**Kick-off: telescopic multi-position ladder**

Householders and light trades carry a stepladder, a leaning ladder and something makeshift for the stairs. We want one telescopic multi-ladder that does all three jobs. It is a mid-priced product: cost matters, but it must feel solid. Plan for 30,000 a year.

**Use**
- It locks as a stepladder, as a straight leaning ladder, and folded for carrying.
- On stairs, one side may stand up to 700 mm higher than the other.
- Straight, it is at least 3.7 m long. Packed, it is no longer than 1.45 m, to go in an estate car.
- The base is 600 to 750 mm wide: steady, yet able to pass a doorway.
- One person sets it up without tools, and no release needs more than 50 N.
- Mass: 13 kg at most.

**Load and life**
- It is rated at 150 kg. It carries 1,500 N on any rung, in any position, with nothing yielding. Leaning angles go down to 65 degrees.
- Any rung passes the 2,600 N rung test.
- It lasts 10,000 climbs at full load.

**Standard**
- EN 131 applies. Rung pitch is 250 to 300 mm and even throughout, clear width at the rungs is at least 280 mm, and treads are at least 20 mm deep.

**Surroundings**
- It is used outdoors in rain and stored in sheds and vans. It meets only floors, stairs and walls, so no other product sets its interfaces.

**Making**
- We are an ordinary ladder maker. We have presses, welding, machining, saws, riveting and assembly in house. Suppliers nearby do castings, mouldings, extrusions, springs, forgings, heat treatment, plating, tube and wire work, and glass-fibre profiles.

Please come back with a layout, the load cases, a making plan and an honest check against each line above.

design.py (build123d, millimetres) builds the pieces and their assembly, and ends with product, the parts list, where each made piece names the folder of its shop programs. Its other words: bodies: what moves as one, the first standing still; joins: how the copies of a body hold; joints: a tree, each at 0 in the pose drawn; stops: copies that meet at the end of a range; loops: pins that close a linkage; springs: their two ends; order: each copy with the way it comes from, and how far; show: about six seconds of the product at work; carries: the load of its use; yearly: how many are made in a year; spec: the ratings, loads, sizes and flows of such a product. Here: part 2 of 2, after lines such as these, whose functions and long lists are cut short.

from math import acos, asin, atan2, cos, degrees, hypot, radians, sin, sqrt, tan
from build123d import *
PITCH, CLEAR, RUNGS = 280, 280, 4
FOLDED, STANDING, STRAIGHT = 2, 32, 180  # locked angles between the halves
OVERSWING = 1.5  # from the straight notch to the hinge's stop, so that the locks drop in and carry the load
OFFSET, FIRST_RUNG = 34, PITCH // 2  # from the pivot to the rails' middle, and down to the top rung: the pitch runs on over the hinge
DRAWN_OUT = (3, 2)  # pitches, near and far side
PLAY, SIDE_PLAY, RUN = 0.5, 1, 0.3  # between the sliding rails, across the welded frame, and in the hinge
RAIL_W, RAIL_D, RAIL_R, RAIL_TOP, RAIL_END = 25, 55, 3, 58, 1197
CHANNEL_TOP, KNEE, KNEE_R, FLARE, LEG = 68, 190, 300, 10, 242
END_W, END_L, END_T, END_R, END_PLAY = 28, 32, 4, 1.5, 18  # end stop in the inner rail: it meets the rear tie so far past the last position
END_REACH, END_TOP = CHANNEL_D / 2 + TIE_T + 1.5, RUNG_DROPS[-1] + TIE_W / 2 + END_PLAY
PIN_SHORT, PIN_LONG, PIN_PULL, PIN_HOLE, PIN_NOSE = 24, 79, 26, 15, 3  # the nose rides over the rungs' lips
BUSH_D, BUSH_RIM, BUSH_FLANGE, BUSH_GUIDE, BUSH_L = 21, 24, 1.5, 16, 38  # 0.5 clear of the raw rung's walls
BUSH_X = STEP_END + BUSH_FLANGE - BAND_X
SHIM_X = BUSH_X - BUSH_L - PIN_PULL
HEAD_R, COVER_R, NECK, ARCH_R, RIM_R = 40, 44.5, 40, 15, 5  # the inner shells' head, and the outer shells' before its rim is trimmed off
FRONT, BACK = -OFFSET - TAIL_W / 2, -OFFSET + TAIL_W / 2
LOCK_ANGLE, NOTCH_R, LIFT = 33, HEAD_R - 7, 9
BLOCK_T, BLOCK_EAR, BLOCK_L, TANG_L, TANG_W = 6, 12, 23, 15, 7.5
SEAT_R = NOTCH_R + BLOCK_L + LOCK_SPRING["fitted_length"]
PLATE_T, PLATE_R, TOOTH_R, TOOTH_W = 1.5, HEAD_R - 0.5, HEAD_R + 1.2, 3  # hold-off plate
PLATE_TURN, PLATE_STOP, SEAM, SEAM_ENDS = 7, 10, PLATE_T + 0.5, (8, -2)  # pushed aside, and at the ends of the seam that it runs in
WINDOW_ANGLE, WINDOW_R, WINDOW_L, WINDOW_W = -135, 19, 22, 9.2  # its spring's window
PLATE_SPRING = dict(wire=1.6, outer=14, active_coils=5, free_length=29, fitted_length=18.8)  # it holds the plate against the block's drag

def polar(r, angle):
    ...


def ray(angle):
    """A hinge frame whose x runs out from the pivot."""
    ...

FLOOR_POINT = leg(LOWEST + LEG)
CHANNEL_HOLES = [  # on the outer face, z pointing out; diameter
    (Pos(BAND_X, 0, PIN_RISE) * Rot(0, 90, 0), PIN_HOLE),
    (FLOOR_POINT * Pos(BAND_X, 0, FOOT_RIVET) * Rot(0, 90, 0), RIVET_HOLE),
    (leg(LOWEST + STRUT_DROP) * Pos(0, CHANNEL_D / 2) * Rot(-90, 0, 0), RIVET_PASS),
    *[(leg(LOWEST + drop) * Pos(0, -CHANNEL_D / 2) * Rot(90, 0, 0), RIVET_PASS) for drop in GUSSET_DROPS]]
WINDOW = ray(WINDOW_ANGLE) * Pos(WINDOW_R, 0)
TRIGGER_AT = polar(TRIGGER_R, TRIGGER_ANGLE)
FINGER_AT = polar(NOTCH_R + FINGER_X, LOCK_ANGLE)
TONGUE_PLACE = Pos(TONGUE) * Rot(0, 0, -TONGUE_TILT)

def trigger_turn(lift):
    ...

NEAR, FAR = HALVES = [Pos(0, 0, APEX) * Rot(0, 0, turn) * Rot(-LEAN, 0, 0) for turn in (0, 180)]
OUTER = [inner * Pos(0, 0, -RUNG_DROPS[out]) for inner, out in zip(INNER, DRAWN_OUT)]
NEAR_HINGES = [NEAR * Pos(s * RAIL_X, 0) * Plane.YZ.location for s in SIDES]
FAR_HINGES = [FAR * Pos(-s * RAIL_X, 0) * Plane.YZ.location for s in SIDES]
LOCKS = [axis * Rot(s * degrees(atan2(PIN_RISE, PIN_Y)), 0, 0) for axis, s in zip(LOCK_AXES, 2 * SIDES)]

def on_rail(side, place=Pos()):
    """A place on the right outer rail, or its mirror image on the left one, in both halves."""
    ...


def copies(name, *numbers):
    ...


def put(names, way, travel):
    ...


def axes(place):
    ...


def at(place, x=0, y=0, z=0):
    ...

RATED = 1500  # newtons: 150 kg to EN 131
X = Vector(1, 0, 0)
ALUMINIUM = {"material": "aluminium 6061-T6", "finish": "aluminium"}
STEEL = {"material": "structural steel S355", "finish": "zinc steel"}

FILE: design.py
SHEET = {"material": "steel DC01", "finish": "zinc steel"}
SPRING = {"material": "stainless steel 304", "finish": "stainless steel"}
BLUE = {"material": "PP", "finish": "#1482c4 plastic"}
BLUE_NYLON = {**BLUE, "material": "PA6"}
NYLON = {"material": "PA6", "finish": "#b9bcc0 plastic"}

BLACK_NYLON = {**NYLON, "finish": "black plastic"}
SOLE = {"material": "TPE", "finish": "black rubber"}
RIVET = {"material": "cold-heading steel C10C", "finish": "zinc steel", "set": True}
MADE = {
    "Inner rail": ALUMINIUM, "Inner rung": {**ALUMINIUM, "set": True}, "Rail plug": BLUE, "End stop": ALUMINIUM,
    "Right outer rail": ALUMINIUM, "Left outer rail": ALUMINIUM, "Rear tie": ALUMINIUM,
    "Top outer rung": ALUMINIUM, "Second outer rung": ALUMINIUM, "Third outer rung": ALUMINIUM, "Bottom outer rung": ALUMINIUM,
    "Top rung cap": BLUE_NYLON, "Right rung cap": BLUE, "Left rung cap": BLUE, "Right gusset": SHEET, "Left gusset": SHEET, "Strut": SHEET,
    "Right foot": BLUE, "Left foot": BLUE, "Right sole": SOLE, "Left sole": SOLE,
    "J-pin": STEEL, "Guide bush": NYLON, "Pin spring": SPRING, "Stop washer": BLACK_NYLON,
    "Right outer shell": STEEL, "Left outer shell": STEEL, "Right inner shell": STEEL, "Left inner shell": STEEL,
    "Spring seat": BLACK_NYLON, "Pivot": RIVET,
    "Lock block": {**STEEL, "material": "alloy steel 42CrMo4"}, "Lock spring": SPRING, "Hold-off plate": STEEL, "Plate spring": SPRING,
    "Trigger": STEEL, "Trigger pivot": RIVET, "Trigger cap": {**BLUE_NYLON, "set": True}}
BOUGHT = {
    "Rail rivet": {"bought": "blind rivet ISO 15979 5x10", **RIVET},
    "Rung rivet": {"bought": "blind rivet ISO 15979 5x8", **RIVET},
    "Foot rivet": {"bought": "blind rivet ISO 15979 5x10", **RIVET},
    "Stop rivet": {"bought": "blind rivet ISO 15979 5x10", **RIVET},
    "Bush rivet": {"bought": "blind rivet ISO 15979 5x10", **RIVET},
    "Tail rivet": {"bought": "semi-tubular rivet 8x30, flat head, bore 6 x 6 deep", **RIVET},
    "Trigger sleeve": {"bought": "nylon spacer 10x6.2x6", **BLACK_NYLON},
    "Shim washer": {"bought": "shim washer DIN 988 14x20x1", "material": "steel", "finish": "zinc steel"},
    "Cross pin": {"bought": "spring pin ISO 8752 3x20", "material": "spring steel", "finish": "blackened steel"},
    "Steps": {"bought": "wooden step block", "material": "plywood", "finish": "#b9b3aa paint", "grams": 25000, "prop": True}}
OUTER_RUNGS = ["Top outer rung", "Second outer rung", "Third outer rung", "Bottom outer rung"]
HANDS = {1: "Right", -1: "Left"}

bodies = {name: [] for name in ("near outer", "far outer", "near inner", "far inner")}
joins, joints, stops, springs, loops = [], [], [], [], []
groups, inner_order, outer_order = [], [], []
PULLED = [{f"pin {n}.slide": PIN_PULL for n in (2 * h + 1, 2 * h + 2)} for h in (0, 1)]
LIFTED, ON_TOOTH, ON_RIM, LOCKED = ({f"trigger {n}": trigger_turn(r - NOTCH_R) for n in (1, 2)} for r in (NOTCH_R + LIFT, TOOTH_R + 0.1, HEAD_R + 0.1, NOTCH_R))
PLATE_RANGE = [PLATE_TURN - PLATE_STOP, PLATE_TURN + PLATE_STOP]
CENTRED, ASIDE = ({f"plate {n}": turn for n in (1, 2)} for turn in (PLATE_TURN, 0))
SEATED = dict.fromkeys(PULLED[1], 0)

# The two hinges
for n, near, far in zip((1, 2), NEAR_HINGES, FAR_HINGES):
    a, b = 2 * n - 1, 2 * n  # the two sleeves of a trigger
    outer_shells, inner_shells = ([f"{hand} {kind} shell-{n}" for hand in HANDS.values()] for kind in ("outer", "inner"))
    out = (near * ray(LOCK_ANGLE)).x_axis.direction
    bodies["near inner"] += [*outer_shells, *copies("Trigger sleeve", a, b), f"Spring seat-{n}", f"Pivot-{n}", f"Trigger pivot-{n}", f"Lock spring-{n}"]
    bodies["far inner"] += [*inner_shells, f"Plate spring-{n}"]
    bodies |= {f"trigger {n}": [f"Trigger-{n}", f"Trigger cap-{n}"], f"block {n}": [f"Lock block-{n}"], f"plate {n}": [f"Hold-off plate-{n}"]}
    joins += [[f"{pivot}-{n}", shell, "stake"] for pivot in ("Pivot", "Trigger pivot") for shell in outer_shells] + [[f"Trigger cap-{n}", f"Trigger-{n}", "stake"]]
    joints += [
        {"name": f"trigger {n}", "type": "hinge", "on": "near inner", "moves": f"trigger {n}", "at": at(near, *TRIGGER_AT), "axis": [-1, 0, 0], "range": [0, trigger_turn(LIFT)]},
        {"name": f"block {n}", "type": "slide", "on": "near inner", "moves": f"block {n}", "at": at(near, *polar(NOTCH_R, LOCK_ANGLE)), "axis": list(out), "range": [0, LIFT]},
        {"name": f"plate {n}", "type": "hinge", "on": "far inner", "moves": f"plate {n}", "at": at(far), "axis": [1, 0, 0], "range": PLATE_RANGE, "after": LIFTED}]
    loops += [{"between": [f"block {n}", f"trigger {n}"], "type": "slot", "at": at(near, *FINGER_AT), "axis": [1, 0, 0], "along": list(out.cross(X))}]
    stops += [{"joint": f"block {n}", "at": end, "between": [f"Lock block-{n}", stop]} for end, stop in ((0, f"Hold-off plate-{n}"), (LIFT, outer_shells[0]))]
    stops += [{"joint": f"plate {n}", "at": end, "between": [f"Hold-off plate-{n}", inner_shells[0]]} for end in PLATE_RANGE]
    springs += [
        {"copy": f"Lock spring-{n}", "from": ["near inner", at(near, *polar(SEAT_R, LOCK_ANGLE))], "to": [f"block {n}", at(near, *polar(NOTCH_R + BLOCK_L, LOCK_ANGLE))]},
        {"copy": f"Plate spring-{n}", "from": ["far inner", at(far * WINDOW, 0, WINDOW_L / 2)],
         "to": [f"plate {n}", at(far * WINDOW, 0, WINDOW_L / 2 - PLATE_SPRING["fitted_length"])], "window": True}]
    groups += [
        {"group": f"far hinge {n}", "steps": [
            {"put": [f"Hold-off plate-{n}"]}, put([f"Plate spring-{n}"], -X, 20), put(inner_shells[:1], -X, 20), put(inner_shells[1:], X, 20)]},
        {"group": f"lock {n}", "steps": [
            {"put": [f"Lock block-{n}"]}, put([f"Lock spring-{n}"], out, 30), put([f"Trigger-{n}"], -(near * ray(LOCK_ANGLE)).y_axis.direction, 30),
            put([f"Trigger cap-{n}"], -(near * TONGUE_PLACE).y_axis.direction, 30)]},
        {"group": f"hinge {n}", "steps": [
            {"put": outer_shells[1:]}, put([f"Pivot-{n}", f"Trigger pivot-{n}", f"Spring seat-{n}"], X, 40), put([f"Trigger sleeve-{a}"], X, 30),
            put([f"@far hinge {n}"], X, 40), put([f"@lock {n}"], X, 40), put([f"Trigger sleeve-{b}"], X, 20), put(outer_shells[:1], X, 20)]}]

# The two halves: an inner frame, an outer frame and two height locks each
for h, (half, name) in enumerate(zip(HALVES, ("near", "far"))):
    x, y, z = axes(half)
    k, rungs, pair = h + 1, copies("Inner rung", *range(RUNGS * h + 1, RUNGS * (h + 1) + 1)), (2 * h + 1, 2 * h + 2)
    rails, tail_rivets = copies("Inner rail", *pair), copies("Tail rivet", *range(6 * h + 1, 6 * h + 7))
    bodies[f"{name} inner"] += rails + rungs + tail_rivets + copies("Rail plug", *pair)
    bodies[f"{name} inner"] += copies("End stop", *pair) + copies("Stop rivet", *range(4 * h + 1, 4 * h + 5))
    joins += [[rung, rail, "stake"] for rung in rungs for rail in rails]  # expanded in the rail, then flared
    joins += [[f"Rail plug-{n}", f"Inner rail-{n}", "snap"] for n in pair]
    groups += [{"group": f"{name} frame", "steps": [
        {"put": [rails[0]]}, put(rungs, -x, 50), put([rails[1]], -x, 50), put(copies("Rail plug", *pair), -z, 30)]}]
    inner_order += [put([f"@{name} frame"], -z, 120), put(tail_rivets[:3], x, 40), put(tail_rivets[3:], -x, 40)]

    welded = [*[f"{rung}-{k}" for rung in OUTER_RUNGS], f"Rear tie-{k}"]
    steps = [{"put": [f"{hand} outer rail-{k}" for hand in HANDS.values()]}, put(welded[:-1], -y, 40), put(welded[-1:], y, 20)]
    for (s, hand), n in zip(HANDS.items(), pair):
        rail, foot, sole, gusset = (f"{hand} {piece}-{k}" for piece in ("outer rail", "foot", "sole", "gusset"))
        down = -on_rail(s, FLOOR_POINT)[h].z_axis.direction
        # Rails, rungs and tie are welded in T4; the bare frame is aged to T6 after welding, 8 h at 175 C, before braces, caps and feet go on
        joins += [[piece, rail, "weld"] for piece in welded]  # MIG fillets, on a jig that sizes the channels: above and below each end, and along the flange's edge
        joins += [[sole, foot, "snap"], *[[pin, f"J-pin-{n}", "press"] for pin in copies("Cross pin", n, 4 + n)]]
        steps += [put([f"Strut-{n}"], -s * x, 40), put([gusset], -s * x, 40),
                  put(copies("Rung rivet", 12 + n, 16 + n) + [f"Rail rivet-{n}"], y, 20), put(copies("Rail rivet", 4 + n, 8 + n), -y, 20),
                  put([f"@shoe {n}"], down, 60), put([f"Foot rivet-{n}"], on_rail(s, CHANNEL_HOLES[1][0])[h].z_axis.direction, 20),
                  put(copies(f"{hand} rung cap", k, k + 2, k + 4), -y, 40), put(copies("Rung rivet", n, 4 + n, 8 + n), -y, 20)]
        bodies[f"{name} outer"] += [foot, sole, f"Guide bush-{n}", f"Pin spring-{n}", f"Top rung cap-{n}", f"Bush rivet-{n}"]
        bodies[f"pin {n}"] = [f"{piece}-{n}" for piece in ("J-pin", "Shim washer", "Stop washer")] + copies("Cross pin", n, 4 + n)
        lock = LOCKS[n - 1]
        joints += [{"name": f"pin {n}", "type": "turn-slide", "on": f"{name} outer", "moves": f"pin {n}", "at": at(lock), "axis": list(s * x),
                    "range": {"slide": [0, PIN_PULL], "turn": [-180, 180]}, "after": {f"pin {n}.slide": PIN_PULL}}]
        stops += [{"joint": f"pin {n}.slide", "at": 0, "between": [f"Stop washer-{n}", rail]},
                  {"joint": f"pin {n}.slide", "at": PIN_PULL, "between": [f"Shim washer-{n}", f"Guide bush-{n}"]}]
        springs += [{"copy": f"Pin spring-{n}", "from": [f"{name} outer", at(lock, BUSH_X - BUSH_GUIDE)], "to": [f"pin {n}", at(lock, SHIM_X)]}]
        groups += [{"group": f"shoe {n}", "steps": [{"put": [foot]}, put([sole], down, 60)]}]
        groups += [{"group": f"height lock {n}", "steps": [
            {"put": [f"J-pin-{n}"]}, put([f"Stop washer-{n}"], -s * x, 40), put([f"Guide bush-{n}"], -s * x, 90), put([f"Pin spring-{n}"], -s * x, 70),
            put([f"Shim washer-{n}"], -s * x, 20), put(copies("Cross pin", n, 4 + n), lock.z_axis.direction, 25)]}]
    bodies[f"{name} outer"] += [copy for step in steps for copy in step["put"] if copy[0] != "@"]
    groups += [{"group": f"{name} outer", "steps": steps}]
    outer_order += [put([f"@{name} outer"], -z, 700), put([f"@height lock {pair[0]}"], x, 90), put([f"@height lock {pair[1]}"], -x, 90),
                    put(copies("Top rung cap", *pair), -y, 40), put(copies("Bush rivet", *pair), -y, 20),
                    put([f"End stop-{pair[0]}"], -x, 40), put(copies("Stop rivet", 4 * h + 1, 4 * h + 2), -x, 20),
                    put([f"End stop-{pair[1]}"], x, 40), put(copies("Stop rivet", 4 * h + 3, 4 * h + 4), x, 20)]


def overrun(head_r):
    """Past the last lock position, until the channel's rear flange meets the arch under a hinge's head."""
    x = BACK + ARCH_R
    return FIRST_RUNG - CHANNEL_TOP - sqrt((head_r + ARCH_R) ** 2 - x ** 2) + sqrt(ARCH_R ** 2 - (x + OFFSET - RAIL_D / 2 - PLAY) ** 2)


SHORTEST = [-out * PITCH - overrun(head_r) for out, head_r in zip(DRAWN_OUT, (COVER_R, HEAD_R))]
SHUT = 2 * degrees(atan2(END_REACH - OFFSET, END_TOP))  # the halves' end stops lie on each other
OPENED = {**LIFTED, "fold": STRAIGHT - STANDING}
FOLD_RANGE = [SHUT - STANDING, STRAIGHT + OVERSWING - STANDING]

# Both J-pins of a side catch in the rails' openings, bearing on whichever rung's core lines them, and both blocks lock the fold
joints = [
    {"name": "near length", "type": "slide", "on": "near outer", "moves": "near inner", "at": at(OUTER[0]), "axis": list(axes(NEAR)[2]),
     "range": [SHORTEST[0], END_PLAY], "after": {**PULLED[0], **OPENED}, "holds_by": ["J-pin-1", "Inner rail-1"]},
    {"name": "fold", "type": "hinge", "on": "near inner", "moves": "far inner", "at": at(NEAR), "axis": [1, 0, 0],
     "range": FOLD_RANGE, "after": {**LIFTED, **PULLED[1], "far length": -DRAWN_OUT[1] * PITCH}, "holds_by": ["Lock block-1", "Right inner shell-1"]},
    {"name": "far length", "type": "slide", "on": "far inner", "moves": "far outer", "at": at(OUTER[1]), "axis": list(-axes(FAR)[2]),
     "range": [SHORTEST[1], PITCH + END_PLAY], "after": {**PULLED[1], **OPENED}, "holds_by": ["J-pin-3", "Inner rail-3"]},
    *joints]
stops += [{"joint": "fold", "at": FOLD_RANGE[0], "between": ["End stop-1", "End stop-4"]},
          {"joint": "near length", "at": END_PLAY, "between": ["End stop-1", "Rear tie-1"]},
          {"joint": "far length", "at": PITCH + END_PLAY, "between": ["End stop-3", "Rear tie-2"]},
          {"joint": "fold", "at": FOLD_RANGE[1], "between": ["Left inner shell-1", "Right outer shell-1"]},
          {"joint": "near length", "at": SHORTEST[0], "between": ["Right outer shell-1", "Right outer rail-1"]},
          {"joint": "far length", "at": SHORTEST[1], "between": ["Left inner shell-1", "Left outer rail-2"]}]

product = {
    "name": "Telescopic multi-position ladder",
    "yearly": 30000,
    "pieces": {name: {"folder": name.lower().replace(" ", "_").replace("-", "_"), **words} for name, words in MADE.items()} | BOUGHT,
    "bodies": bodies, "joins": joins, "joints": joints, "stops": stops, "loops": loops, "springs": springs,
    "order": [*groups, {"put": ["@hinge 1"]}, put(["@hinge 2"], -X, 40), *inner_order, *outer_order, put(["Steps-1"], (0, 0, -1), 50)],
    "show": [
        {"move": PULLED[1], "seconds": 0.4},
        {"move": {"far length": -DRAWN_OUT[1] * PITCH}, "seconds": 0.8},
        {"move": SEATED, "seconds": 0.2},
        {"move": LIFTED, "seconds": 0.4},
        {"move": {**CENTRED, **ON_TOOTH}, "seconds": 0.2},
        {"move": {"fold": 25}, "seconds": 0.5},
        {"move": {**ON_RIM, "fold": STRAIGHT - STANDING - PLATE_TURN}, "seconds": 1.4},
        {"move": {**ASIDE, "fold": STRAIGHT - STANDING}, "seconds": 0.2},
        {"move": LOCKED, "seconds": 0.2},
        {"move": PULLED[1], "seconds": 0.4},
        {"move": {"far length": PITCH}, "seconds": 1.1},
        {"move": SEATED, "seconds": 0.3}],
    "carries": [{"on": ["Inner rung-3"], "newtons": RATED}],
    "spec": {"grams": 13000,
             "loads": [{"on": "Third outer rung-1", "newtons": RATED},
                       {"joint": "fold", "newton_metres": 640}],  # straight, leaning at 65 degrees, with the rated load midway
             "work": [{"drive": "trigger 1", "by": "finger", "out": "block 1", "travel": LIFT}]},
}
